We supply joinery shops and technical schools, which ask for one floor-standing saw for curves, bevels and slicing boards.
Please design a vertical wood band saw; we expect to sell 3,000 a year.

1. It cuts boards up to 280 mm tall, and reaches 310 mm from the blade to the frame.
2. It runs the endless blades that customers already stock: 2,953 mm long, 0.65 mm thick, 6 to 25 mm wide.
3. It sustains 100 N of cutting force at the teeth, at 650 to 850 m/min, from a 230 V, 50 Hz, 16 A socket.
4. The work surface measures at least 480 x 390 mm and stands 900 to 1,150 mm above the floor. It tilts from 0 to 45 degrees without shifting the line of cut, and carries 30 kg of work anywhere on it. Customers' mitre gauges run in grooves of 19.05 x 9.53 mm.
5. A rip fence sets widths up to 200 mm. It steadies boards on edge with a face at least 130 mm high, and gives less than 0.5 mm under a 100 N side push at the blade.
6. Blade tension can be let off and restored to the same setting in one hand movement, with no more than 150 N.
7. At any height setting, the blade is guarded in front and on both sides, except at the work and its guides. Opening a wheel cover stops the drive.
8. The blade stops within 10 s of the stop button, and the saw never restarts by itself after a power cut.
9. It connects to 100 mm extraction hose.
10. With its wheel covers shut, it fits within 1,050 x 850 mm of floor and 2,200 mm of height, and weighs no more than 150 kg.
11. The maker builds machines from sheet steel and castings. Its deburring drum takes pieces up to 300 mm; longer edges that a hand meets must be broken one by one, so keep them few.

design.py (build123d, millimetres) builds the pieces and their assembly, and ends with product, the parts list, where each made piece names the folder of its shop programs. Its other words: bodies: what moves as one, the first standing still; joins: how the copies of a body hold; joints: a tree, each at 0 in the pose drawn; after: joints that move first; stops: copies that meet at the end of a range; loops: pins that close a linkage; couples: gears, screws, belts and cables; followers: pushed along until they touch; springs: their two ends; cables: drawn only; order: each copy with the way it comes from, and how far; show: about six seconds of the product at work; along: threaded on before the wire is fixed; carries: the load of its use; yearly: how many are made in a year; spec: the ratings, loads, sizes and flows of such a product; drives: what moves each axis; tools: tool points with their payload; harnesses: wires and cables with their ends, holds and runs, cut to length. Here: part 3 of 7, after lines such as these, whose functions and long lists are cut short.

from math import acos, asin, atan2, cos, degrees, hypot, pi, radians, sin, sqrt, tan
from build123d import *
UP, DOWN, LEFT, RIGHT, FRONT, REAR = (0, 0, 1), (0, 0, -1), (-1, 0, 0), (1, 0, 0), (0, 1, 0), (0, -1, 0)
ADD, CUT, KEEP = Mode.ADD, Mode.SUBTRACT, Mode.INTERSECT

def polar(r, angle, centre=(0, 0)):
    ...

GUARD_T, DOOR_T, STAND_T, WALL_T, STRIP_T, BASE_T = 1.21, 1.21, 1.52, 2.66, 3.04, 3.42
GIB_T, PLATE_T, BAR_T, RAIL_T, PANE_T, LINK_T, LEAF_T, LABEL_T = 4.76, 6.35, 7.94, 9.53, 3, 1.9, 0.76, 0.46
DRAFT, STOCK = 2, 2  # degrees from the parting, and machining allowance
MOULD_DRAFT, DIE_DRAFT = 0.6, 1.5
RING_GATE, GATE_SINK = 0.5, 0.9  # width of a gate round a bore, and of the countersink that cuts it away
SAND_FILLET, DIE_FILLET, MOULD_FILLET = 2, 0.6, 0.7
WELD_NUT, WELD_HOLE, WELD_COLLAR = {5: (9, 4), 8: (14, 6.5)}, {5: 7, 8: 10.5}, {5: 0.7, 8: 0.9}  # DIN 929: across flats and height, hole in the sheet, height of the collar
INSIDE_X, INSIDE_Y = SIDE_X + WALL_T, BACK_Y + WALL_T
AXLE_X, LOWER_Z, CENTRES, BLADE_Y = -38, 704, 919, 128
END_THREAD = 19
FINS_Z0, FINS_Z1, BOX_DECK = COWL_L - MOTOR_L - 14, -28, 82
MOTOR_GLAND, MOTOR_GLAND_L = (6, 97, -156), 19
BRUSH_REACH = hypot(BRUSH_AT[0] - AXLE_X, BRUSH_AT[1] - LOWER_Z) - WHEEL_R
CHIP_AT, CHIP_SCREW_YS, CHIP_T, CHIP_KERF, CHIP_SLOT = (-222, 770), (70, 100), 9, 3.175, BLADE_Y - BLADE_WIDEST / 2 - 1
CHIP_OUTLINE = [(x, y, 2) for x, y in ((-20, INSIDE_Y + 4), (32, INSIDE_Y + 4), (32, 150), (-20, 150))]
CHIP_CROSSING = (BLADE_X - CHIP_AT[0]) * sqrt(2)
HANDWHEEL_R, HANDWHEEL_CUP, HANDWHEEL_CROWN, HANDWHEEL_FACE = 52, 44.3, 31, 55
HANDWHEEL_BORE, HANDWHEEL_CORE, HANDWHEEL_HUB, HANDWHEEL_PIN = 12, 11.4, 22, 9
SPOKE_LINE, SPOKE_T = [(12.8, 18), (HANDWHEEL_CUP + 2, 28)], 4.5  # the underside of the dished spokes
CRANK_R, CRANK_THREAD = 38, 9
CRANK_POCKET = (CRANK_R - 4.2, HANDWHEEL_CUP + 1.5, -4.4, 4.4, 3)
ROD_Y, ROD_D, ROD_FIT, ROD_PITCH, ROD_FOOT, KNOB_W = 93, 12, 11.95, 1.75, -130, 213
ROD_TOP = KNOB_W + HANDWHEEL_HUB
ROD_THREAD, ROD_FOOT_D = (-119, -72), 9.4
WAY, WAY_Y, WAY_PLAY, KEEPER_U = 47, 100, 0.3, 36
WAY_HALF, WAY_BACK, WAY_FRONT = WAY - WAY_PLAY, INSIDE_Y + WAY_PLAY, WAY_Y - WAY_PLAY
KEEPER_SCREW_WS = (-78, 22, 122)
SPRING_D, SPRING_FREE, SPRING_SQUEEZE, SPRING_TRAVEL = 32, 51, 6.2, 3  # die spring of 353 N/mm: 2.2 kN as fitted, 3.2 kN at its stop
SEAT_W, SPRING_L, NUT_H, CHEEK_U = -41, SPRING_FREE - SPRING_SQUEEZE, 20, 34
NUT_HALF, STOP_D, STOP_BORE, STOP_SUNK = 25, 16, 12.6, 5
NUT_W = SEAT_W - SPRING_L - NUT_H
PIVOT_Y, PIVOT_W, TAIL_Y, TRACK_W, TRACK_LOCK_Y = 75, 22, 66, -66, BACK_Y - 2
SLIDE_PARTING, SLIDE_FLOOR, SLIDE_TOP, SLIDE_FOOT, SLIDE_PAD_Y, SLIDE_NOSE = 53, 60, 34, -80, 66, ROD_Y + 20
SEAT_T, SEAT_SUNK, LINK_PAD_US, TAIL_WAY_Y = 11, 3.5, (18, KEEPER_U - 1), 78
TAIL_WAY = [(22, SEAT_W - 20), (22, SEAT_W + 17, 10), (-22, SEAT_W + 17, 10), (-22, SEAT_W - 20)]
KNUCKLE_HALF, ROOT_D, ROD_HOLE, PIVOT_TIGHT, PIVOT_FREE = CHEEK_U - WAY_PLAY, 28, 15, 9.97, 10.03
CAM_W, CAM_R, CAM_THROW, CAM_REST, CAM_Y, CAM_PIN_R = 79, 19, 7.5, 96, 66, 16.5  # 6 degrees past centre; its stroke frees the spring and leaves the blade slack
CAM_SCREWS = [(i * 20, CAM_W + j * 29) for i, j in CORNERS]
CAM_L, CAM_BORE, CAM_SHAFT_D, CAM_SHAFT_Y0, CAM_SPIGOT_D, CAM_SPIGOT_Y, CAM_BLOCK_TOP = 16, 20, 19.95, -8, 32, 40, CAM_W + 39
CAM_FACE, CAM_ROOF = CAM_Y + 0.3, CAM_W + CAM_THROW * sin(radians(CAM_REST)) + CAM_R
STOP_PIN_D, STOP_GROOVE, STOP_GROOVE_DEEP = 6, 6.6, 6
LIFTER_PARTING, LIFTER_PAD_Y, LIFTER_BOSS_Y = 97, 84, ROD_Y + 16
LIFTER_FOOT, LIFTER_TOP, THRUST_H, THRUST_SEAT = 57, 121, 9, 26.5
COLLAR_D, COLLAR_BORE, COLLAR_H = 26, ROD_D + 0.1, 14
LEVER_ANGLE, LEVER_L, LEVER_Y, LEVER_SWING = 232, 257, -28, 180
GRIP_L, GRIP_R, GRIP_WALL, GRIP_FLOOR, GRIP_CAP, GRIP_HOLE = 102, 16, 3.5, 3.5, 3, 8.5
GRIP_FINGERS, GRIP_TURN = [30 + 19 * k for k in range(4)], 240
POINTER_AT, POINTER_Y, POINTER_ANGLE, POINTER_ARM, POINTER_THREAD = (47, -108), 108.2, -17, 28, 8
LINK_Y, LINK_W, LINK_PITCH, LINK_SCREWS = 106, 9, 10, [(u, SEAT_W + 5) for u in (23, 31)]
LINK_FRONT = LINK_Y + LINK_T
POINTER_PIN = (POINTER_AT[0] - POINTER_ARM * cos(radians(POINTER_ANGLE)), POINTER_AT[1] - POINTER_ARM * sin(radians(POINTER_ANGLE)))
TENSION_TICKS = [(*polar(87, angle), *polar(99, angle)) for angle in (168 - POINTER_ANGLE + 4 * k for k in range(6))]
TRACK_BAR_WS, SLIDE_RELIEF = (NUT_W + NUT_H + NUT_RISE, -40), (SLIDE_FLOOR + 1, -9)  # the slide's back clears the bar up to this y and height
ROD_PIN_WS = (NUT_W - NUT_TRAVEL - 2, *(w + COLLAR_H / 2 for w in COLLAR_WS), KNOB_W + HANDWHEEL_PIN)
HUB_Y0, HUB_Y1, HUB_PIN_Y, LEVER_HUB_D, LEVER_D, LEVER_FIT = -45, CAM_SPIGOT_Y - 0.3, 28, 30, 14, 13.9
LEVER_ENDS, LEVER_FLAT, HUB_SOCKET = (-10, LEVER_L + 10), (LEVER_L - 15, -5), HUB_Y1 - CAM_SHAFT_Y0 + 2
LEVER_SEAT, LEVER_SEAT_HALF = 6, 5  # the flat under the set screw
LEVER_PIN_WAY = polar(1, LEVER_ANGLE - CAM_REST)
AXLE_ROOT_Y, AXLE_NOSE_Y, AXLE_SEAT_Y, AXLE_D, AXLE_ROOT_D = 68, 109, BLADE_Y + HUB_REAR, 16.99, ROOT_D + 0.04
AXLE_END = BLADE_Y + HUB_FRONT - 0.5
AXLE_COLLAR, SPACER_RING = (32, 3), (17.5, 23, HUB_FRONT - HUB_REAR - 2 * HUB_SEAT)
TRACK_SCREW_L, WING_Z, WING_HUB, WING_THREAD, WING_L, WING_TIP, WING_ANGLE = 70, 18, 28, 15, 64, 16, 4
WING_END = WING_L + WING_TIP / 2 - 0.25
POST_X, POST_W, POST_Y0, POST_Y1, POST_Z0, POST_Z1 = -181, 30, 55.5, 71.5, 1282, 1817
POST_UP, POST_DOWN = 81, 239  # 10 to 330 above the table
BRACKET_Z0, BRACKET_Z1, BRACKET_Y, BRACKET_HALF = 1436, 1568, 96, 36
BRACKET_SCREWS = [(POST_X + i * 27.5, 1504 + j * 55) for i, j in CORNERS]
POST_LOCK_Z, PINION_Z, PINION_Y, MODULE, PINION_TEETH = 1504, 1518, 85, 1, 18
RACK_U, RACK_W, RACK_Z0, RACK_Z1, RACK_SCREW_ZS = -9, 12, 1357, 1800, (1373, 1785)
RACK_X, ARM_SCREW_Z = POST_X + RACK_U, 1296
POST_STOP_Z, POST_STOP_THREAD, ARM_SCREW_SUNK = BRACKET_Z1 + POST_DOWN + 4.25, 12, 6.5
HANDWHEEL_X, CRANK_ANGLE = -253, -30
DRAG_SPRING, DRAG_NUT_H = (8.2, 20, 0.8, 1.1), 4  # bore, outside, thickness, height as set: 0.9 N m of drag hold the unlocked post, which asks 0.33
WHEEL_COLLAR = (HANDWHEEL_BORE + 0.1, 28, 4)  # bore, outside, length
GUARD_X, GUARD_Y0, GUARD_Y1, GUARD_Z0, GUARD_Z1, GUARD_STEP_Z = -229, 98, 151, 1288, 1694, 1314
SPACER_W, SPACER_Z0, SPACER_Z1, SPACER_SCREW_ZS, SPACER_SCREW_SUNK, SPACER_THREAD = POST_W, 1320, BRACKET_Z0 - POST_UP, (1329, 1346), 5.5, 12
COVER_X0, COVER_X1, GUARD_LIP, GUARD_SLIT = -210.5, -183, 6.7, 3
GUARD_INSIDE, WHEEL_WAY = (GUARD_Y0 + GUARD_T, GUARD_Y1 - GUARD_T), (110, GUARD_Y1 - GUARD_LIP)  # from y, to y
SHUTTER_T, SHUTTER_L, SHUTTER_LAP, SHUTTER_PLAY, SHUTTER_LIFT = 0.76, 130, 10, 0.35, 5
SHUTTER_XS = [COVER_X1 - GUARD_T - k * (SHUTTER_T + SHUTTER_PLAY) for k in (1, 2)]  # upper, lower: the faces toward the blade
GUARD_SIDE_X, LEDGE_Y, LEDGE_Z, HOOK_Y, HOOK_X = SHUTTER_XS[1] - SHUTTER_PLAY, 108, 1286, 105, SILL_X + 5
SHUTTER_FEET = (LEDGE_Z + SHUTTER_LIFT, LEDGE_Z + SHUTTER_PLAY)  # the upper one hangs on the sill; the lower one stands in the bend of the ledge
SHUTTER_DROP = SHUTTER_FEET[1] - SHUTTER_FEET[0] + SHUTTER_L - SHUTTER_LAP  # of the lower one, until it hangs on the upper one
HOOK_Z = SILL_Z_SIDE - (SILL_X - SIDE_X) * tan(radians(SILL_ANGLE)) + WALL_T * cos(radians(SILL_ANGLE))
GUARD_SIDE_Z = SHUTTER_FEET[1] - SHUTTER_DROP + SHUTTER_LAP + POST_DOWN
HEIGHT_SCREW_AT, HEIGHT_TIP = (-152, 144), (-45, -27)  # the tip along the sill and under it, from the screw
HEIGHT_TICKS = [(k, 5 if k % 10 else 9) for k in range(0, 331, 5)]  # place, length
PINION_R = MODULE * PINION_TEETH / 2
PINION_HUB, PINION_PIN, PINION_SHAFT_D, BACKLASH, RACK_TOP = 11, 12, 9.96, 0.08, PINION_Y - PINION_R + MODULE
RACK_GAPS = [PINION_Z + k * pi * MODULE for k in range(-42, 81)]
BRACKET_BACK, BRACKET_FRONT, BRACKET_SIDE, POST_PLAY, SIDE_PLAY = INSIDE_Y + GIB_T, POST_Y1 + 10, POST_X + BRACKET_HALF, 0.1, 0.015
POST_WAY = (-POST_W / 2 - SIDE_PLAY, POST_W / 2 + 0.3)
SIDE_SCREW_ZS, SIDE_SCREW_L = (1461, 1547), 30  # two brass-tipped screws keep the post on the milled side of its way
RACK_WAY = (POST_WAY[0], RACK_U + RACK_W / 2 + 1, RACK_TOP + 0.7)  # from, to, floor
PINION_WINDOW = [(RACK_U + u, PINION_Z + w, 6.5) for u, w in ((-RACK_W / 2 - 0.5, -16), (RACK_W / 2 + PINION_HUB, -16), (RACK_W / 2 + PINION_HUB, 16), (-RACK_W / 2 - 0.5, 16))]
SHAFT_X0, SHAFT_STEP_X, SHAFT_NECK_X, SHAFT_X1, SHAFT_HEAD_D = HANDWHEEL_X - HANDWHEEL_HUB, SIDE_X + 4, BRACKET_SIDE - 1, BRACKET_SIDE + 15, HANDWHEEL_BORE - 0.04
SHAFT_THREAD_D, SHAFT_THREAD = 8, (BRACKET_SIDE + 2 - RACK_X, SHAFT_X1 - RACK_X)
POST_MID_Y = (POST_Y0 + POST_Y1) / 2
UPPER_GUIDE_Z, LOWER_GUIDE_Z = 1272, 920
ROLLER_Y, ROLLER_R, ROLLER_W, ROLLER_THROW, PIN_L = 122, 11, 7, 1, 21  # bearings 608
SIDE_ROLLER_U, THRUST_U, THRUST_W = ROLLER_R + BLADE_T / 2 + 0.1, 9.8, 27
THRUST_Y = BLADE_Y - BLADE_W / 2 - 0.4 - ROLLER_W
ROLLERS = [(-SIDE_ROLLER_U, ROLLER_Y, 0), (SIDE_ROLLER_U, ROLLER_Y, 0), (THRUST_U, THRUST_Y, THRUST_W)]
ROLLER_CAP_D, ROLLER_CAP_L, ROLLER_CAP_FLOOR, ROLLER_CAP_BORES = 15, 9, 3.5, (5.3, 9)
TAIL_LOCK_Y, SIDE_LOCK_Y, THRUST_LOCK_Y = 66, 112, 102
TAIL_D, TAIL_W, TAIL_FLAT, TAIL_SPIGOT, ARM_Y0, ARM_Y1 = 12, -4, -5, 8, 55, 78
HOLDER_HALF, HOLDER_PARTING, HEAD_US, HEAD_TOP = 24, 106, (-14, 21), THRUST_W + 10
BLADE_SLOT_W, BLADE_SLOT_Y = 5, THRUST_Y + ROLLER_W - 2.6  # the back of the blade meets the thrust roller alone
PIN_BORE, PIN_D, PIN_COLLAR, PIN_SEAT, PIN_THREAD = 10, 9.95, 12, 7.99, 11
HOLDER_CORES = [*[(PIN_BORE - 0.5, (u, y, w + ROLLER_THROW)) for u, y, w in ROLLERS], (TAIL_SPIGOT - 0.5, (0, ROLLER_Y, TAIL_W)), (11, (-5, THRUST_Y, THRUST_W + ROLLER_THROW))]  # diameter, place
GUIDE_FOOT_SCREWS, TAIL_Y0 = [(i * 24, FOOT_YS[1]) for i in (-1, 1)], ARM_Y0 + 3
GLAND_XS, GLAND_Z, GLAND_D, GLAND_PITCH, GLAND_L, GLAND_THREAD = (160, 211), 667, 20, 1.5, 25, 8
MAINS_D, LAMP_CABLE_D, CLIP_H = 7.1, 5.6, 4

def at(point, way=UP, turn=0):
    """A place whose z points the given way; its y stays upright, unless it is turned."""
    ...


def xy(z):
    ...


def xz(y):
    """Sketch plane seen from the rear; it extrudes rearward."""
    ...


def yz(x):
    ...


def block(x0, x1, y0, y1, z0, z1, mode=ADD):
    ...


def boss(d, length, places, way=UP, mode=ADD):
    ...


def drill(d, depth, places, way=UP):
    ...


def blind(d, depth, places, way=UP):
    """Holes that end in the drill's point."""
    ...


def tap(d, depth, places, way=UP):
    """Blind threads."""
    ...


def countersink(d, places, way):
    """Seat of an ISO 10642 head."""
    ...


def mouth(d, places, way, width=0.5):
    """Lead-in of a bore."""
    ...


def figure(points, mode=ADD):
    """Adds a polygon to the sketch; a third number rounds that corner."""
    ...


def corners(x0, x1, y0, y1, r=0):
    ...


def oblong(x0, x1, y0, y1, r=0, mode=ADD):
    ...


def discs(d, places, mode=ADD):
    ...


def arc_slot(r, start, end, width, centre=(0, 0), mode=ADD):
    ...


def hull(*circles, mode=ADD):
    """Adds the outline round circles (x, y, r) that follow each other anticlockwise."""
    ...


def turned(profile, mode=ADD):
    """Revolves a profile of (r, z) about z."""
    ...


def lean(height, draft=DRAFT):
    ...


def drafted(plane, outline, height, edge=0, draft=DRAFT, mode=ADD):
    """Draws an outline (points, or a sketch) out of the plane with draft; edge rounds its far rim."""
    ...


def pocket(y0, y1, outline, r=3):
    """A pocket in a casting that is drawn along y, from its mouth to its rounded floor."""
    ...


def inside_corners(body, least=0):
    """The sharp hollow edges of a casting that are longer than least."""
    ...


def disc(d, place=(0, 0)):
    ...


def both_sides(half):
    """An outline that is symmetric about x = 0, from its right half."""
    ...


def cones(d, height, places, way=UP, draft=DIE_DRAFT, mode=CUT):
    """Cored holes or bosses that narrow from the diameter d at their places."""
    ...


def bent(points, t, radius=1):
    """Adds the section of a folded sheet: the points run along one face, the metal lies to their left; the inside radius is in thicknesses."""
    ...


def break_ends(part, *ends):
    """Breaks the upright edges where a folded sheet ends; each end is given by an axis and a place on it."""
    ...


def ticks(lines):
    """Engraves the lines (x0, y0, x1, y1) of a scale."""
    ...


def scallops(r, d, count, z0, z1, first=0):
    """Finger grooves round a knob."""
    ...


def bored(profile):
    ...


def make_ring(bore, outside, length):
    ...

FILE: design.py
def make_motor_shaft():
    """With the fan under the cowl."""
    with BuildPart() as part:
        turned([(0, 50), (11, 50), (11.99, 49), (11.99, 0), (12.5, 0), (12.5, FINS_Z0 - 12), (70, FINS_Z0 - 12), (70, FINS_Z0 - 15), (18, FINS_Z0 - 22), (16, FINS_Z0 - 58), (0, FINS_Z0 - 58)])
        with BuildSketch(xy(FINS_Z0 - 14)):
            with PolarLocations(42, 9):
                Rectangle(56, 2)
        extrude(amount=-38)
        with BuildSketch(yz(8)):
            with Locations((0, 27)):
                SlotOverall(40, 8, rotation=90)
        extrude(amount=5, mode=CUT)
    return part.part


def make_terminal_box():
    """Terminal and capacitor box with its lid and gland."""
    x0, x1, x2, z0, z1, z2, lid, top = 54, -28, -100, -64, -154, -166, 100, 121
    plan = [(x0, z0), (x0, z1), (x1, z1), (x1, z2), (x2, z2), (x2, z0)]
    with BuildPart() as part:
        with BuildSketch(xz(top)):
            figure([(*p, 4) for p in plan])
        extrude(amount=top - lid)
        with BuildSketch(xz(lid)):
            figure([(x0 - 2, z0 - 2, 3), (x0 - 2, z1 + 2, 3), (x1 - 2, z1 + 2), (x1 - 2, z0 - 2)])
        extrude(amount=lid - BOX_DECK)
        with BuildSketch(xy(z0 - 2)):
            figure([(x1 - 2, lid), (x1 - 2, BOX_DECK), (-50, BOX_DECK), (-58, 70, 10), (x2 + 4, 70, 20), (x2 + 2, lid)])
        extrude(amount=z2 - z0 + 4)
        add([at((x, top, z), FRONT) * make_pan_screw(3, 6) for x, z in ((x0 - 5, z0 - 5), (x0 - 5, z1 + 5), (x1 + 4, z1 + 5), (x1 + 4, z0 - 5), (x2 + 5, z0 - 5), (x2 + 5, z2 + 5))])
        block(x1 + 4, x0 - 16, top - 0.5, top, z1 + 20, z0 - 20, CUT)
        gx, gy, gz = MOTOR_GLAND
        block(gx - 15, gx + 15, gy - 14, gy + 14, gz, z1 + 3)
        add(at((gx, gy, gz + GLAND_L - MOTOR_GLAND_L), DOWN) * make_gland())
        boss(MAINS_D + 1, MOTOR_GLAND_L, [MOTOR_GLAND], DOWN)
    return part.part


def make_brush():
    """A stock with a tuft of bristles that points to -x."""
    with BuildPart() as part:
        boss(16, BLADE_Y - 13 - INSIDE_Y, [(0, 0, 0)])
        block(-7, 8, -15, 15, BLADE_Y - 13 - INSIDE_Y, BLADE_Y + 13 - INSIDE_Y)
        block(-BRUSH_REACH, -7, -9, 9, BLADE_Y - 12 - INSIDE_Y, BLADE_Y + 12 - INSIDE_Y)
        drill(8, 20, [(0, 0, 0)])
    return part.part


def make_chip_tray():
    """Leads the chips to the side port."""
    with BuildPart() as part:
        block(-26, 26, INSIDE_Y, 110, -PLATE_T, 0)
        drill(5, PLATE_T, [(0, y, 0) for y in CHIP_SCREW_YS], DOWN)
    return part.part


def make_chip_block():
    """It lies on the tray at 45 degrees, and the blade runs through its kerf."""
    with BuildPart() as part:
        with BuildSketch():
            figure(CHIP_OUTLINE)
            discs(5.5, [(0, y) for y in CHIP_SCREW_YS], CUT)
        extrude(amount=CHIP_T)
        with BuildSketch(Plane((CHIP_CROSSING, CHIP_SLOT + 30, 0), FRONT, (1, 0, 1))):
            SlotCenterToCenter(60, CHIP_KERF)
        extrude(amount=20, both=True, mode=CUT)
    return part.part


# Tensioner: x and z from the upper axle. The lever's cam lifts the rod, whose nut presses the spring up under the slide


def cam_block_casting():
    """Parted on its front face."""
    with BuildPart(mode=Mode.PRIVATE) as part:
        drafted(xz(CAM_Y + STOCK), both_sides([(30, CAM_W - 39, 9), (30, CAM_W - 19, 8), (24, CAM_W, 20), (30, CAM_W + 19, 8), (30, CAM_BLOCK_TOP + STOCK, 9)]), CAM_Y - INSIDE_Y + 2 * STOCK)
        drafted(xz(INSIDE_Y), disc(CAM_SPIGOT_D + 5, (0, CAM_W)), INSIDE_Y - CAM_SPIGOT_Y + STOCK)
        fillet(inside_corners(part.part), SAND_FILLET)
    return part.part


def stop_groove():
    """The pin in the cam meets its two ends."""
    play = degrees((STOP_GROOVE - STOP_PIN_D - 0.04) / 2 / CAM_PIN_R)
    with BuildSketch(xz(CAM_Y), mode=Mode.PRIVATE) as groove:
        arc_slot(CAM_PIN_R, CAM_REST - LEVER_SWING + play, CAM_REST - play, STOP_GROOVE, (0, CAM_W))
    return groove.sketch


def make_cam_block():
    """Its spigot centres it in the back wall."""
    with BuildPart() as part:
        add(cam_block_casting())
        block(-40, 40, INSIDE_Y, CAM_Y, CAM_W - 50, CAM_BLOCK_TOP, KEEP)
        boss(CAM_SPIGOT_D, INSIDE_Y - CAM_SPIGOT_Y, [(0, CAM_SPIGOT_Y, CAM_W)], FRONT)
        drill(CAM_BORE, CAM_Y - CAM_SPIGOT_Y, [(0, CAM_SPIGOT_Y, CAM_W)], FRONT)
        mouth(CAM_BORE, [(0, CAM_Y, CAM_W)], REAR)
        drill(8, CAM_Y - INSIDE_Y, [(u, INSIDE_Y, w) for u, w in CAM_SCREWS], FRONT)
        extrude(stop_groove(), STOP_GROOVE_DEEP, mode=CUT)
    return part.part


def make_cam_shaft():
    """Along y, with the cam's high side on +x."""
    (u, w), r = LEVER_PIN_WAY, CAM_SHAFT_D / 2
    with BuildPart() as part:
        with BuildSketch():
            figure([(0, CAM_SHAFT_Y0), (r - 1, CAM_SHAFT_Y0), (r, CAM_SHAFT_Y0 + 1), (r, CAM_FACE, 0.5), (r + 1, CAM_FACE), (r + 1, CAM_FACE + 1), (0, CAM_FACE + 1)])
        revolve(axis=Axis.Y)
        with BuildSketch():
            with Locations((CAM_THROW, CAM_FACE)):
                figure([(0, 0), (CAM_R, 0), (CAM_R, CAM_L - 1), (CAM_R - 1, CAM_L), (0, CAM_L)])
        revolve(axis=Axis((CAM_THROW, 0, 0), FRONT))
        drill(STOP_PIN_D, CAM_L, [(CAM_PIN_R, CAM_FACE, 0)], FRONT)
        drill(6, 2 * r, [(-r * u, HUB_PIN_Y, -r * w)], (u, 0, w))
    return part.part


def make_lever_hub():
    """Along y, with the bar on +x and its set screw on +z."""
    r = LEVER_HUB_D / 2
    with BuildPart() as part:
        with BuildSketch():
            figure([(0, HUB_Y0), (r - 2, HUB_Y0), (r, HUB_Y0 + 2), (r, HUB_Y1 - 0.5), (r - 0.5, HUB_Y1), (0, HUB_Y1)])
        revolve(axis=Axis.Y)
        blind(CAM_BORE, HUB_SOCKET, [(0, HUB_Y1, 0)], REAR)
        drill(LEVER_D, r - LEVER_ENDS[0], [(r, LEVER_Y, 0)], LEFT)
        drill(8, r, [(0, LEVER_Y, r)], DOWN)
        drill(6, 2 * r, [(-r, HUB_PIN_Y, 0)], RIGHT)
    return part.part


def make_lever_bar():
    (x0, x1), (flat_x, flat_y), r, fit, step = LEVER_ENDS, LEVER_FLAT, LEVER_D / 2, LEVER_FIT / 2, LEVER_HUB_D / 2 + 1
    with BuildPart() as part:
        with BuildSketch():
            figure([(x0, 0), (x0, fit - 1), (x0 + 1, fit), (step, fit), (step + 1, r), (x1 - 1, r), (x1, r - 1), (x1, 0)])
        revolve(axis=Axis.X)
        block(-LEVER_SEAT_HALF, LEVER_SEAT_HALF, -r, r, LEVER_SEAT, r, CUT)
        block(flat_x, x1, -r, flat_y, -r, r, CUT)
        drill(8, LEVER_D, [(LEVER_L, -r, 0)], FRONT)
    return part.part


def grip_moulding():
    """A cup with four finger hollows on +x, screwed on by its floor and shut by a plug."""
    inside, hollow = GRIP_R - GRIP_WALL, 32
    with BuildPart(mode=Mode.PRIVATE) as part:
        turned([(GRIP_HOLE / 2, 0), (GRIP_R - 3, 0, 2), (GRIP_R - 1.7, 12, 30), (GRIP_R, GRIP_L), (inside, GRIP_L), (inside - 1.7, 12, 20), (inside - 2.6, GRIP_FLOOR, 1.8), (GRIP_HOLE / 2 + 0.1, GRIP_FLOOR)])
        drill(2 * hollow, 2 * GRIP_R, [(GRIP_R - 1.1 - lean(GRIP_L - z, 1.1) + hollow, -GRIP_R, z) for z in GRIP_FINGERS], FRONT)
    return part.part


def make_lever_grip():
    with BuildPart() as part:
        add(grip_moulding())
        mouth(GRIP_HOLE, [(0, 0, 0)], UP, GATE_SINK)
    return part.part


def make_grip_plug():
    inside = GRIP_R - GRIP_WALL + 0.03
    with BuildPart() as part:
        turned([(0, GRIP_CAP), (GRIP_R, GRIP_CAP, 2.5), (GRIP_R, 0), (inside, 0), (inside - lean(10, 1), -10), (inside - 1.8, -10), (inside - 1.8, 0), (0, 0)])
        drill(4, 1, [(0, 0, GRIP_CAP)], DOWN)
    return part.part

def lifter_casting():
    """A front plate with two cheeks that straddle the cam block, a bridge over the cam and a boss for the rod."""
    foot, top, wide, rear = LIFTER_FOOT + 1, LIFTER_TOP + 2.5, WAY_HALF + STOCK + 0.5, WAY_BACK - STOCK
    bridge, plate, beyond = CAM_Y + 2, LIFTER_PARTING - 7, (foot - 20, top + 20)
    with BuildPart(mode=Mode.PRIVATE) as part:
        for y in (rear, LIFTER_BOSS_Y):
            drafted(xz(LIFTER_PARTING), both_sides([(16, foot - 3.5, 4), (22, foot, 4), (wide, foot, 4), (wide, top, 4)]), LIFTER_PARTING - y)
        pocket(rear, bridge, corners(-37.5, 37.5, *beyond))
        pocket(bridge - 4, LIFTER_PAD_Y, both_sides([(36.9, beyond[0]), (36.9, CAM_ROOF + 2.5, 5), (19, CAM_ROOF + 2.5, 4), (14, CAM_ROOF - STOCK, 4)]))
        for i in (-1, 1):
            lane = lambda u0, u1, *ends: corners(*sorted((i * u0, i * u1)), *ends)
            pocket(LIFTER_PAD_Y - 4, plate, lane(16, 36, beyond[0], CAM_ROOF + 1.5, 4))
            pocket(rear, LIFTER_PAD_Y, lane(WAY_HALF - 2.7, 70, *beyond), SAND_FILLET)
            pocket(LIFTER_BOSS_Y, WAY_FRONT + STOCK, lane(16, 70, *beyond))
            pocket(LIFTER_BOSS_Y, LIFTER_PARTING, lane(16.4, 37.4, *beyond))
    return part.part


def make_lifter():
    with BuildPart() as part:
        add(lifter_casting())
        block(-WAY_HALF, WAY_HALF, WAY_BACK, LIFTER_BOSS_Y, LIFTER_FOOT, LIFTER_TOP + 5, KEEP)
        for i in (-1, 1):
            block(*sorted((i * 30, i * WAY)), WAY_FRONT, LIFTER_BOSS_Y, LIFTER_FOOT, LIFTER_TOP + 5, CUT)
        block(-25, 25, CAM_Y, LIFTER_PAD_Y - 0.5, CAM_W, CAM_ROOF, CUT)
        drill(ROD_D + 0.5, LIFTER_TOP - LIFTER_FOOT, [(0, ROD_Y, LIFTER_FOOT)])
        drill(THRUST_SEAT, 5, [(0, ROD_Y, LIFTER_TOP)])  # seat of the thrust bearing 51101
    return part.part


def make_tension_rod():
    """A cross pin through the plain foot keeps the nut on."""
    r, fit, foot, (start, end) = ROD_D / 2, ROD_FIT / 2, ROD_FOOT_D / 2, ROD_THREAD
    with BuildPart() as part:
        turned([(0, ROD_FOOT), (foot - 0.7, ROD_FOOT), (foot, ROD_FOOT + 0.7), (foot, start - 1.3), (r, start), (r, end + 2), (fit, end + 2), (fit, ROD_TOP - 1), (fit - 1, ROD_TOP), (0, ROD_TOP)])
        drill(4, ROD_D, [(-r, 0, w) for w in ROD_PIN_WS], RIGHT)
    return part.part


def make_rod_collar():
    r, bore = COLLAR_D / 2, COLLAR_BORE / 2
    with BuildPart() as part:
        turned([(bore, 0), (r - 0.5, 0), (r, 0.5), (r, COLLAR_H - 0.5), (r - 0.5, COLLAR_H), (bore, COLLAR_H)])
        drill(4, COLLAR_D, [(-r, 0, COLLAR_H / 2)], RIGHT)
    return part.part


def make_tension_nut():
    """Its heel runs on the back wall, so that it can't turn."""
    with BuildPart() as part:
        block(-NUT_HALF, NUT_HALF, WAY_BACK, LINK_FRONT, NUT_W, NUT_W + NUT_H)
        drill(ROD_D, NUT_H, [(0, ROD_Y, NUT_W)])
        drill(STOP_D, STOP_SUNK, [(0, ROD_Y, NUT_W + NUT_H)], DOWN)
        tap(4, POINTER_THREAD, [(POINTER_PIN[0], LINK_FRONT, POINTER_PIN[1])], REAR)
    return part.part


def make_spring_stop():
    """Pressed into the nut."""
    r, bore, top = STOP_D / 2 + 0.02, STOP_BORE / 2, SPRING_L - SPRING_TRAVEL
    with BuildPart() as part:
        turned([(bore, -STOP_SUNK), (r - 0.4, -STOP_SUNK), (r, 1 - STOP_SUNK), (r, top), (bore, top)])
    return part.part


def make_die_spring():
    """Rectangular wire, ground at both ends."""
    bore, thick, turns = STOP_D + 0.6, 5.9, 6
    pitch = SPRING_L / turns
    wire = Face(Wire.make_polygon([(r, 0, z) for r, z in corners(bore / 2, SPRING_D / 2, -thick / 2, thick / 2)]))
    coil = Solid.sweep(wire, Edge.make_helix(pitch, pitch, (bore + SPRING_D) / 4), is_frenet=True)
    with BuildPart() as part:
        add([Pos(0, 0, k * pitch) * coil for k in range(turns)])
        block(-SPRING_D, SPRING_D, -SPRING_D, SPRING_D, 0, SPRING_L, KEEP)
    return part.part


def slide_casting():
    """An open box of back plate, two cheeks and the spring's seat."""
    parting, wide, back, inside, under = xz(SLIDE_PARTING), WAY_HALF + STOCK + 0.5, WAY_BACK - STOCK, CHEEK_U + 2.8, SEAT_W - SEAT_SUNK
    outline = both_sides([(CHEEK_U + 1, under, 4), (CHEEK_U + 1, SLIDE_FOOT, 3), (wide, SLIDE_FOOT, 3), (wide, SLIDE_TOP, 4)])
    with BuildPart(mode=Mode.PRIVATE) as part:
        for y in (back, SLIDE_NOSE):
            drafted(parting, outline, SLIDE_PARTING - y)
        pocket(back, SLIDE_PARTING, corners(-33, 33, SLIDE_FOOT, SLIDE_TOP + 20))
        pocket(SLIDE_NOSE, SLIDE_FLOOR, both_sides([(inside, SEAT_W + SEAT_T, 7), (inside, 2, 5), (CHEEK_U - 1, 8, 5), (CHEEK_U - 1, SLIDE_TOP + 20)]))
        for i in (-1, 1):
            pocket(SLIDE_NOSE, SLIDE_PAD_Y, corners(*sorted((i * (WAY_HALF - 3.2), i * 70)), SLIDE_FOOT - 20, SLIDE_TOP + 20), SAND_FILLET)
        with BuildSketch(xy(SLIDE_FOOT)):
            oblong(-70, 70, WAY_FRONT + STOCK, SLIDE_NOSE + 1)
            discs(2 * (SLIDE_NOSE - ROD_Y), [(0, ROD_Y)], CUT)
            figure([(0, WAY_FRONT), (inside, WAY_FRONT), (inside - 1, LINK_Y + STOCK), (0, LINK_Y + STOCK)], CUT)
        extrude(amount=-SLIDE_FOOT, mode=CUT)
        block(-70, 70, WAY_FRONT + STOCK, SLIDE_NOSE, SEAT_W + SEAT_T + 10, SLIDE_TOP, CUT)
    return part.part


def make_slide():
    """The tail of the axle hinge passes behind the spring's seat."""
    with BuildPart() as part:
        add(slide_casting())
        block(-WAY_HALF, WAY_HALF, WAY_BACK, SLIDE_NOSE, SLIDE_FOOT, SLIDE_TOP, KEEP)
        for u0, u1, w0 in ((-WAY, -24, SLIDE_FOOT), (LINK_PAD_US[1], WAY, SLIDE_FOOT), (24, WAY, -5)):
            block(u0, u1, WAY_FRONT, SLIDE_NOSE, w0, SLIDE_TOP, CUT)
        block(LINK_PAD_US[0], WAY, LINK_Y, SLIDE_NOSE, SLIDE_FOOT, SLIDE_TOP, CUT)
        block(-CHEEK_U, CHEEK_U, SLIDE_FLOOR + 3.5, SLIDE_NOSE, -5, SLIDE_TOP, CUT)
        with BuildSketch(xz(TAIL_WAY_Y)):
            figure(TAIL_WAY)
        extrude(amount=TAIL_WAY_Y - WAY_BACK, mode=CUT)
        block(-WAY, WAY, WAY_BACK, SLIDE_RELIEF[0], SLIDE_FOOT, SLIDE_RELIEF[1], CUT)
        drill(SPRING_D + 2, SEAT_SUNK, [(0, ROD_Y, SEAT_W)], DOWN)
        drill(ROD_D + 1, 2 * SEAT_T, [(0, ROD_Y, SEAT_W)])
        drill(PIVOT_TIGHT, 2 * WAY, [(-WAY, PIVOT_Y, PIVOT_W)], RIGHT)
        tap(4, 10, [(u, LINK_Y, w) for u, w in LINK_SCREWS], REAR)
    return part.part


def hinge_casting():
    """Knuckle, axle boss and the tail that the tracking screw pushes."""
    back, half = TAIL_Y - STOCK, KNUCKLE_HALF + STOCK + 0.5
    with BuildPart(mode=Mode.PRIVATE) as part:
        drafted(xz(back), both_sides([(15, TRACK_W - 10, 6), (20.5, -28, 10), (20.5, -17, 6), (23, -5, 10), (23, 10, 4), (half, 10, 3), (half, PIVOT_W + 12, 3)]), -20.5, 2)
        with BuildSketch(yz(-half)):
            figure([(back + 21, -22), (back + 12, -26, 3), (back + 11, SEAT_W), (back + 10, TRACK_W - 11), (back + 21, TRACK_W - 11)])
        extrude(amount=2 * half, mode=CUT)
        drafted(xz(back), disc(47), back - AXLE_NOSE_Y - STOCK)
        fillet(inside_corners(part.part), SAND_FILLET)
    return part.part


def make_axle_hinge():
    with BuildPart() as part:
        add(hinge_casting())
        block(-KNUCKLE_HALF, KNUCKLE_HALF, TAIL_Y, AXLE_NOSE_Y, TRACK_W - 20, PIVOT_W + 20, KEEP)
        drill(ROOT_D, AXLE_NOSE_Y - TAIL_Y, [(0, TAIL_Y, 0)], FRONT)
        drill(ROD_HOLE, 60, [(0, ROD_Y, -30)])
        drill(PIVOT_FREE, 2 * KNUCKLE_HALF, [(-KNUCKLE_HALF, PIVOT_Y, PIVOT_W)], RIGHT)
    return part.part


def make_upper_axle():
    """Pressed into the hinge up to its collar; the tension rod passes through its root."""
    root, seat, collar, step, shoulder = AXLE_ROOT_D / 2, AXLE_D / 2, AXLE_COLLAR[0] / 2, AXLE_NOSE_Y + AXLE_COLLAR[1], SPACER_RING[1] / 2
    with BuildPart() as part:  # shaft seats 6203
        turned([(0, AXLE_ROOT_Y), (root - 0.8, AXLE_ROOT_Y), (root, AXLE_ROOT_Y + 2), (root, AXLE_NOSE_Y), (collar, AXLE_NOSE_Y), (collar, step), (shoulder, step, 0.5), (shoulder, AXLE_SEAT_Y),
                (seat, AXLE_SEAT_Y, 0.5), (seat, AXLE_END - 1), (seat - 0.5, AXLE_END), (0, AXLE_END)])
        drill(ROD_HOLE, 2 * root, [(0, -root, ROD_Y)], FRONT)
        tap(8, END_THREAD, [(0, 0, AXLE_END)], DOWN)
    return part.part


def make_axle_spacer():
    return make_ring(*SPACER_RING)


def make_keeper():
    half = KEEPER_SCREW_WS[2] - KEEPER_SCREW_WS[1] + 22
    with BuildPart() as part:  # drawn about the rail's middle, overhanging to +x
        with BuildSketch():
            oblong(-RAIL_T / 2 - 2, WAY + RAIL_T / 2 - KEEPER_U, -half, half, 2)
            discs(5.5, [(0, w - KEEPER_SCREW_WS[1]) for w in KEEPER_SCREW_WS], CUT)
        extrude(amount=STRIP_T)
    return part.part


def make_pointer_link():
    """Hangs from the slide and carries the pointer's pivot; the nut moves the pointer's short arm, so it reads the squeeze of the spring."""
    (u, w), r = POINTER_AT, LINK_W / 2
    line = [*LINK_SCREWS, (u, w + 2 * LINK_PITCH), (u, w - 3 * LINK_PITCH)]
    with BuildPart() as part:
        with BuildSketch(xz(LINK_FRONT)):
            for start, end in zip(line, line[1:]):
                hull((*start, r), (*end, r))
            discs(4.5, LINK_SCREWS + [(u, w - k * LINK_PITCH) for k in (1, 2, 3)], CUT)
            discs(4, [POINTER_AT], CUT)
        extrude(amount=LINK_T)
    return part.part


def make_tension_pointer():
    """Pivot at the origin; the short arm is on +x."""
    with BuildPart() as part:
        with BuildSketch():
            figure([(POINTER_ARM + 8.5, -6, 2), (POINTER_ARM + 8.5, 6, 2), (-70, 6), (-85, 0), (-70, -6)])
            discs(5.8, [(0, 0)], CUT)
            with Locations((POINTER_ARM, 0)):
                SlotCenterToCenter(4.5, 5.7, mode=CUT)
        extrude(amount=GUARD_T)
    return part.part


def make_shoulder_screw():
    """DIN 923 M4 x 2"""
    with BuildPart() as part:
        turned([(0, -6), (2, -6), (2, 0), (2.75, 0), (2.75, 2), (4.25, 2), (4.25, 4.4, 0.8), (0, 4.4)])
        block(-5, 5, -0.5, 0.5, 3.2, 4.4, CUT)
    return part.part


def make_tension_scale():
    with BuildPart() as part:
        with BuildSketch():
            oblong(-114, -66, -42, 5, 1)
        extrude(amount=LABEL_T)
        ticks(TENSION_TICKS)
    return part.part


def wing_casting():
    """Three arms with round ends, parted on their backs, which are hollow."""
    back = xy(WING_Z)
    with BuildSketch() as outline:
        hull((0, 0, 10), (WING_L, 0, 5))
    with BuildSketch() as hollow:
        hull((17, 0, 5), (WING_L - 12, 0, 2.6))
    with BuildPart(mode=Mode.PRIVATE) as arm:
        drafted(back, outline.sketch, 8, 3)
        drafted(back, disc(WING_TIP, (WING_L, 0)), 10, 5.5)
        drafted(back, hollow.sketch, 4, 1.5, 3, CUT)
        drafted(back, disc(8.5, (WING_L, 0)), 6, 2, 3, CUT)
        block(WING_END, WING_L + WING_TIP, -WING_TIP, WING_TIP, 0, WING_HUB, CUT)  # a land for the gate
    with BuildPart(mode=Mode.PRIVATE) as part:
        add([Rot(0, 0, k * 120) * arm.part for k in range(3)])
        turned([(0, 0), (9, 0), (9.4, WING_Z, 1), (11, WING_Z), (9.6, WING_HUB, 1.5), (0, WING_HUB)])
        bored([(4.2, 0), (3.7, WING_THREAD), (6.3, WING_THREAD, 1), (6.9, WING_HUB)])
    return part.part


def make_tracking_lock():
    """A jam nut on the tracking screw."""
    with BuildPart() as part:
        add(wing_casting())
        drill(10, WING_HUB, [(0, 0, 0)])
    return part.part


def make_star_knob(d, hub, stud, length):
    """A bought lobed knob with a threaded stud, which points to -z."""
    with BuildPart() as part:
        turned([*shank(stud, length), (stud / 2, 0), (10, 0), (11, hub), (d / 2, hub + 5, 3), (d / 2, hub + 15, 5), (d / 4, hub + 23, 40), (0, hub + 23)])
        scallops(d / 2 + 8.5, 20, 10, hub, hub + 23)
    return part.part


# Guide post: x from the post's middle


def make_guide_post():
    with BuildPart() as part:
        block(-POST_W / 2, POST_W / 2, POST_Y0, POST_Y1, POST_Z0, POST_Z1)
        drill(4, POST_Y1 - POST_Y0, [(RACK_U, POST_Y0, z) for z in RACK_SCREW_ZS], FRONT)
        drill(5.5, POST_Y1 - POST_Y0, [(0, POST_Y0, z) for z in SPACER_SCREW_ZS], FRONT)
        drill(9, SPACER_SCREW_SUNK, [(0, POST_Y0, z) for z in SPACER_SCREW_ZS], FRONT)
        tap(5, POST_STOP_THREAD, [(POST_W / 2, POST_MID_Y, POST_STOP_Z)], LEFT)
        drill(6.6, POST_Y1 - POST_Y0, [(0, POST_Y0, ARM_SCREW_Z)], FRONT)
        drill(11, ARM_SCREW_SUNK, [(0, POST_Y0, ARM_SCREW_Z)], FRONT)
    return part.part


def make_rack():
    pitch, line, flank = pi * MODULE, PINION_Y - PINION_R, tan(radians(20))
    gap = lambda y: pitch / 4 + BACKLASH / 2 + (y - line) * flank
    root, teeth = line - 1.25 * MODULE, []
    for z in RACK_GAPS:
        teeth += [(RACK_TOP, z - gap(RACK_TOP)), (root, z - gap(root)), (root, z + gap(root)), (RACK_TOP, z + gap(RACK_TOP))]
    with BuildPart() as part:
        with BuildSketch(yz(-RACK_W / 2)):
            figure([(POST_Y1, RACK_Z0), (RACK_TOP, RACK_Z0), *teeth, (RACK_TOP, RACK_Z1), (POST_Y1, RACK_Z1)])
        extrude(amount=RACK_W)
        drill(4.5, 6, [(0, RACK_TOP, z) for z in RACK_SCREW_ZS], REAR)
        countersink(4, [(0, RACK_TOP, z) for z in RACK_SCREW_ZS], REAR)
    return part.part


def make_pinion():
    base, tip, root = PINION_R * cos(radians(20)), PINION_R + MODULE, PINION_R - 1.25 * MODULE
    involute = lambda r: degrees(tan(acos(base / r)) - acos(base / r))
    half = lambda r: 90 / PINION_TEETH - degrees(BACKLASH / 2 / PINION_R) + involute(PINION_R) - involute(r)
    radii = (base, PINION_R, tip)
    with BuildPart() as part:
        with BuildSketch(xy(-RACK_W / 2)):
            with BuildLine():
                for k in range(PINION_TEETH):
                    a = k * 360 / PINION_TEETH
                    for side in (-1, 1):
                        Line(polar(root, a + side * half(base)), polar(base, a + side * half(base)))
                        ThreePointArc(*[polar(r, a + side * half(r)) for r in radii])
                    Line(polar(tip, a - half(tip)), polar(tip, a + half(tip)))
                    Line(polar(root, a + half(base)), polar(root, a + 360 / PINION_TEETH - half(base)))
            make_face()
        extrude(amount=RACK_W)
        boss(2 * root, PINION_HUB, [(0, 0, RACK_W / 2)])
        drill(10, RACK_W + PINION_HUB, [(0, 0, -RACK_W / 2)])
        drill(3, 2 * root, [(-root, 0, PINION_PIN)], RIGHT)
    return part.part


def make_pinion_shaft():
    """Along z, from the rack's middle."""
    (z0, step, neck, z1), r, head, thread = (x - RACK_X for x in (SHAFT_X0, SHAFT_STEP_X, SHAFT_NECK_X, SHAFT_X1)), PINION_SHAFT_D / 2, SHAFT_HEAD_D / 2, SHAFT_THREAD_D / 2
    with BuildPart() as part:
        turned([(0, z0), (head - 0.5, z0), (head, z0 + 0.5), (head, step), (r, step, 0.5), (r, neck - 0.5), (r - 0.5, neck), (thread, neck), (thread, z1 - 0.8), (thread - 0.8, z1), (0, z1)])
        drill(3, 10, [(-5, 0, PINION_PIN)], RIGHT)
        drill(4, SHAFT_HEAD_D, [(*polar(-head, -CRANK_ANGLE), HANDWHEEL_X - HANDWHEEL_PIN - RACK_X)], (*polar(1, -CRANK_ANGLE), 0))
    return part.part


def bracket_casting():
    """Parted on the floor of the post's way."""
    parting, back, over = xz(POST_Y1 - STOCK), BRACKET_BACK - STOCK, STOCK + 0.5
    with BuildPart(mode=Mode.PRIVATE) as part:
        for y in (back, BRACKET_Y):
            drafted(parting, corners(-BRACKET_HALF, BRACKET_HALF + over, BRACKET_Z0 - over, BRACKET_Z1 + over, 2), POST_Y1 - STOCK - y, draft=1.5)
        with BuildSketch(yz(-BRACKET_HALF)):
            figure([(back, BRACKET_Z0 - over), (BRACKET_FRONT, BRACKET_Z0 - over), (BRACKET_FRONT, PINION_Z - 23, 5), (BRACKET_Y, PINION_Z - 13, 5), (BRACKET_Y, PINION_Z + 13, 5),
                    (BRACKET_FRONT, PINION_Z + 23, 5), (BRACKET_FRONT, BRACKET_Z1 + over), (back, BRACKET_Z1 + over)])
        extrude(amount=2 * BRACKET_HALF + over, mode=KEEP)
        drafted(xz(back), corners(STOCK - POST_W / 2, POST_W / 2 - STOCK, BRACKET_Z0 - 10, BRACKET_Z1 + 10), back + STOCK - POST_Y1, 3, mode=CUT)
    return part.part


def make_post_bracket():
    with BuildPart() as part:
        add(bracket_casting())
        block(-BRACKET_HALF, BRACKET_HALF, BRACKET_BACK, BRACKET_Y, BRACKET_Z0, BRACKET_Z1, KEEP)
        block(*POST_WAY, BRACKET_BACK, POST_Y1 + POST_PLAY, BRACKET_Z0, BRACKET_Z1, CUT)
        block(*RACK_WAY[:2], BRACKET_BACK, RACK_WAY[2], BRACKET_Z0, BRACKET_Z1, CUT)
        with BuildSketch(xz(BRACKET_Y)):
            figure(PINION_WINDOW)
        extrude(amount=BRACKET_Y - BRACKET_BACK, mode=CUT)
        drill(10, 2 * BRACKET_HALF, [(-BRACKET_HALF, PINION_Y, PINION_Z)], RIGHT)
        drill(8, BRACKET_FRONT - BRACKET_BACK, [(x - POST_X, BRACKET_BACK, z) for x, z in BRACKET_SCREWS], FRONT)
        drill(6, BRACKET_HALF - POST_W / 2, [(BRACKET_HALF, POST_MID_Y, z) for z in SIDE_SCREW_ZS], LEFT)
    return part.part


def make_post_gib():
    """Closes the post's way at the rear, and carries the weld nut of the lock knob."""
    with BuildPart() as part:
        block(-BRACKET_HALF, BRACKET_HALF, INSIDE_Y, INSIDE_Y + GIB_T, BRACKET_Z0, BRACKET_Z1)
        drill(9, GIB_T, [(x - POST_X, INSIDE_Y, z) for x, z in BRACKET_SCREWS], FRONT)
        drill(WELD_HOLE[8], GIB_T, [(0, INSIDE_Y, POST_LOCK_Z)], FRONT)
    return part.part


def handwheel_casting():
    """A tapered rim on three dished spokes; the boss for a crank stands on +x."""
    face, bore, ((hub, root), (outer, under)) = HANDWHEEL_FACE, HANDWHEEL_CORE / 2, SPOKE_LINE
    with BuildSketch() as plan:
        Circle(HANDWHEEL_CUP)
        hull((CRANK_R, 0, 7), (HANDWHEEL_R, 0, 7.5), mode=CUT)
        fillet([corner for corner in plan.vertices() if corner.X > CRANK_R], 3.5)
    with BuildPart(mode=Mode.PRIVATE) as cup:
        drafted(xy(face), plan.sketch, root - face)
        turned([(0, HANDWHEEL_HUB), (hub - 1, HANDWHEEL_HUB), (outer, under + SPOKE_T), (outer, face), (0, face)], KEEP)
        fillet(cup.faces().filter_by(lambda side: -0.99 < side.normal_at().Z < -0.5)[0].edges().filter_by(lambda edge: edge.center().Z > HANDWHEEL_HUB + 1), 1.5)
    with BuildSketch() as windows:
        for k in range(3):
            arc_slot(29, 40 + k * 120, 80 + k * 120, 21)
    with BuildPart(mode=Mode.PRIVATE) as part:
        turned([(0, 0), (hub - 0.5, 0), (hub, root, 2), (outer, under), (HANDWHEEL_R - 0.1, under, 2.5), (HANDWHEEL_R, HANDWHEEL_CROWN), (HANDWHEEL_CUP + 4, face, 2.5), (0, face)])
        add(cup.part, mode=CUT)
        fillet(part.faces().sort_by(Axis.Z)[-1].inner_wires()[0].edges(), 1.5)
        bored([(bore - lean(HANDWHEEL_HUB, DIE_DRAFT), 0), (bore, HANDWHEEL_HUB)])
        drafted(xy(under + SPOKE_T), windows.sketch, root - under - SPOKE_T, draft=3, mode=CUT)
        drafted(xy(root + 5), corners(*CRANK_POCKET), face - CRANK_THREAD - root - 5, 1, 2, CUT)
        cones(4.8, CRANK_THREAD, [(CRANK_R, 0, face)], DOWN, 2)
    return part.part


def make_handwheel():
    with BuildPart() as part:
        add(handwheel_casting())
        drill(HANDWHEEL_BORE, HANDWHEEL_HUB, [(0, 0, 0)])
        drill(4, 30, [(-15, 0, HANDWHEEL_PIN)], RIGHT)
        drill(6, CRANK_THREAD, [(CRANK_R, 0, HANDWHEEL_FACE)], DOWN)
    return part.part


def make_handwheel_collar():
    return make_ring(*WHEEL_COLLAR)


def make_disc_spring():
    """Drawn at its set height. Two lie rim to rim, and squeeze the bracket's wall between a washer and the pinion's hub."""
    bore, outside, thick, high = DRAG_SPRING
    with BuildPart() as part:
        turned([(outside / 2, 0), (outside / 2, thick), (bore / 2, high), (bore / 2, high - thick)])
    return part.part


def make_crank_handle():
    with BuildPart() as part:
        turned([(0, -CRANK_THREAD), (3, -CRANK_THREAD), (3, 0), (6, 0), (6, 3), (6.8, 5), (8, 54, 3), (0, 54)])
    return part.part


def blade_guard_sheet():
    """x as in the frame. The blade comes in by the slit between this and the cover."""
    with BuildPart(mode=Mode.PRIVATE) as part:
        with BuildSketch(xy(GUARD_Z0)):
            bent([(COVER_X0 - GUARD_SLIT, GUARD_Y1), (GUARD_X, GUARD_Y1), (GUARD_X, GUARD_Y0), (COVER_X1, GUARD_Y0), (COVER_X1, GUARD_Y0 + GUARD_LIP)], GUARD_T)
        extrude(amount=GUARD_Z1 - GUARD_Z0)
        block(GUARD_X, COVER_X1, GUARD_Y0, ROLLER_Y + 10, GUARD_Z0, GUARD_STEP_Z, CUT)
    return part.part


def make_blade_guard():
    """Its edges are broken at the slit and on the lip."""
    with BuildPart() as part:
        add(blade_guard_sheet())
        break_ends(part, (Axis.X, COVER_X0 - GUARD_SLIT), (Axis.Y, GUARD_Y0 + GUARD_LIP))
    return part.part


def guard_cover_sheet():
    """The two shutters slide behind its lip and the guard's."""
    with BuildPart(mode=Mode.PRIVATE) as part:
        with BuildSketch(xy(GUARD_Z0)):
            bent([(COVER_X1, GUARD_Y1 - GUARD_LIP), (COVER_X1, GUARD_Y1), (COVER_X0, GUARD_Y1)], GUARD_T)
        extrude(amount=GUARD_Z1 - GUARD_Z0)
    return part.part


def make_guard_cover():
    """Its edges are broken like the guard's."""
    with BuildPart() as part:
        add(guard_cover_sheet())
        break_ends(part, (Axis.X, COVER_X0), (Axis.Y, GUARD_Y1 - GUARD_LIP))
    return part.part


def make_guard_side():
    """Shuts the guard toward the fence, as high as the wheel allows. Its two prongs pass the wheel and guide the shutters, and its ledge lifts them."""
    (rear, front), top = GUARD_INSIDE, HOOK_Z + POST_DOWN
    with BuildPart() as part:
        with BuildSketch(xz(front)):
            bent([(GUARD_SIDE_X - GUARD_T + GUARD_LIP, LEDGE_Z), (GUARD_SIDE_X, LEDGE_Z), (GUARD_SIDE_X, top)], GUARD_T)
        extrude(amount=front - rear)
        block(COVER_X0, POST_X, *WHEEL_WAY, GUARD_SIDE_Z, top, CUT)
        block(COVER_X0, POST_X, rear, LEDGE_Y, UPPER_GUIDE_Z, GUARD_STEP_Z, CUT)
    return part.part


def shutter(x, foot, hook):
    """A plate with a horn that rises behind the wheel and is folded into a hook."""
    rear, front, top = GUARD_INSIDE[0] + 2 * SHUTTER_PLAY, GUARD_INSIDE[1] - 2 * SHUTTER_PLAY, hook + SHUTTER_T
    with BuildPart() as part:
        with BuildSketch(xz(front)):
            bent([(HOOK_X, top), (x, top), (x, foot)], SHUTTER_T)
        extrude(amount=front - rear)
        block(x, HOOK_X, WHEEL_WAY[0], front, foot + SHUTTER_L, top, CUT)
        block(x, HOOK_X, rear, HOOK_Y, hook - SHUTTER_LIFT, top, CUT)
        block(x, HOOK_X, rear, LEDGE_Y, foot, foot + GUARD_STEP_Z - LEDGE_Z, CUT)
    return part.part


def make_upper_shutter():
    return shutter(SHUTTER_XS[0], SHUTTER_FEET[0], HOOK_Z)


def make_lower_shutter():
    return shutter(SHUTTER_XS[1], SHUTTER_FEET[1], HOOK_Z + SHUTTER_T + SHUTTER_DROP)


def make_height_scale():
    """Zero is at the origin, and reads the height of the guides over the table."""
    with BuildPart() as part:
        block(-10, 10, -335, 5, 0, LABEL_T)
        ticks([(-1, -k, length - 1, -k) for k, length in HEIGHT_TICKS])
    return part.part


def make_height_pointer():
    """Its foot is screwed under the sill."""
    (u, w), y, face = HEIGHT_TIP, HEIGHT_SCREW_AT[1], GUARD_Y1 + 3.5
    with BuildPart() as part:
        with BuildSketch(yz(u)):
            bent([(face, w - 3), (face, 0), (y - 6, 0)], GUARD_T)
        extrude(amount=7 - u)
        with BuildSketch(xz(face)):
            figure([(7, 0), (-27, 0), (-27, w + 5), (u + 6, w + 3), (u, w), (u + 6, w - 2.5), (-13, w + 1, 3), (-9, -4), (-9, -GUARD_T * 2), (7, -GUARD_T * 2)])
        extrude(amount=face - y + 6, mode=KEEP)
        block(-9, 7, y + 6, face, w, 0, CUT)
        drill(4.5, GUARD_T, [(0, y, 0)], DOWN)
    return part.part


def make_guard_spacer():
    with BuildPart() as part:
        block(-SPACER_W / 2, SPACER_W / 2, POST_Y1, GUARD_Y0, SPACER_Z0, SPACER_Z1)
        tap(5, SPACER_THREAD, [(0, POST_Y1, z) for z in SPACER_SCREW_ZS], FRONT)
    return part.part

# Roller guides: x from the blade, z from the side rollers


def holder_casting():
    """A bar for the side rollers and a head for the thrust roller, parted across their bores. The cored pockets are."""
    parting, (u0, u1), front = xz(HOLDER_PARTING), HEAD_US, ROLLER_Y - 1
    with BuildPart(mode=Mode.PRIVATE) as part:
        for outline, face in ((corners(-HOLDER_HALF, HOLDER_HALF, -10.5, 10, 4), front), ([(u0, 8), (u1, 8), (u1, HEAD_TOP, 5), (u0, HEAD_TOP, 5)], THRUST_Y - 1)):
            for y in (face, face + 1 - PIN_L):
                drafted(parting, outline, HOLDER_PARTING - y, draft=1)
        fillet(inside_corners(part.part), DIE_FILLET)
        pocket(THRUST_Y - PIN_L, THRUST_Y - 4, corners(u0 + 3.5, u1 - 3.5, 10.5, THRUST_W - 6.5, 2.5), 1.5)
        for d, (u, y, w) in HOLDER_CORES:
            cones(d, PIN_L - 1, [(u, y - 1, w)], REAR)
        cones(4.6, PIN_L - 5, [(4.8 - HOLDER_HALF, front, -6), (HOLDER_HALF - 4.8, front, -6)], REAR, 2)
        pocket(front, HOLDER_PARTING + 0.2, corners(-5, 5, 2.5, 7.6, 2), 1)
        pocket(front, BLADE_SLOT_Y, corners(-BLADE_SLOT_W / 2, BLADE_SLOT_W / 2, -15, 15), 1)
    return part.part


def make_guide_holder():
    with BuildPart() as part:
        add(holder_casting())
        drill(PIN_BORE, PIN_L, [(u, y, w + ROLLER_THROW) for u, y, w in ROLLERS], REAR)
        drill(TAIL_SPIGOT, PIN_L, [(0, ROLLER_Y, TAIL_W)], REAR)
        for side in (-1, 1):
            drill(6, HOLDER_HALF - SIDE_ROLLER_U, [(side * HOLDER_HALF, SIDE_LOCK_Y, ROLLER_THROW)], (-side, 0, 0))
        drill(6, HEAD_US[1] - HEAD_US[0], [(HEAD_US[0], THRUST_LOCK_Y, THRUST_W + ROLLER_THROW)], RIGHT)
    return part.part


def make_guide_tail():
    """Along y."""
    r, spigot, shoulder, end = TAIL_D / 2 - 0.025, TAIL_SPIGOT / 2 + 0.02, ROLLER_Y - PIN_L, BLADE_SLOT_Y - 1
    with BuildPart() as part:
        with BuildSketch():
            figure([(0, TAIL_Y0), (r - 0.5, TAIL_Y0), (r, TAIL_Y0 + 0.5), (r, shoulder), (spigot, shoulder), (spigot, end - 1.5), (spigot - 0.5, end), (0, end)])
        revolve(axis=Axis.Y)
        block(-r, TAIL_FLAT, TAIL_Y0, ARM_Y1 + 8, -r, r, CUT)
    return part.part


def make_roller_pin():
    """An eccentric: the bearing's seat is on z, the body 1 above it."""
    seat, end = PIN_SEAT / 2, ROLLER_W - 0.2  # shaft seat 608
    with BuildPart() as part:
        boss(PIN_D, PIN_L - 1, [(0, ROLLER_THROW, -PIN_L)])
        turned([(0, -1), (PIN_COLLAR / 2, -1), (PIN_COLLAR / 2, 0), (seat, 0), (seat, end - 0.3), (seat - 0.3, end), (0, end)])
        tap(5, PIN_THREAD, [(0, 0, end)], DOWN)
    return part.part


def make_roller_cap():
    """Clamps the inner ring of a side roller; the fingers turn the eccentric by it."""
    r, top = ROLLER_CAP_D / 2, ROLLER_CAP_L
    with BuildPart() as part:
        turned([(0, 0), (PIN_COLLAR / 2, 0), (r, 1.5), (r, top - 0.8), (r - 0.8, top), (0, top)])
        for d, depth in zip(ROLLER_CAP_BORES, (top, top - ROLLER_CAP_FLOOR)):
            drill(d, depth, [(0, 0, top)], DOWN)
    return part.part
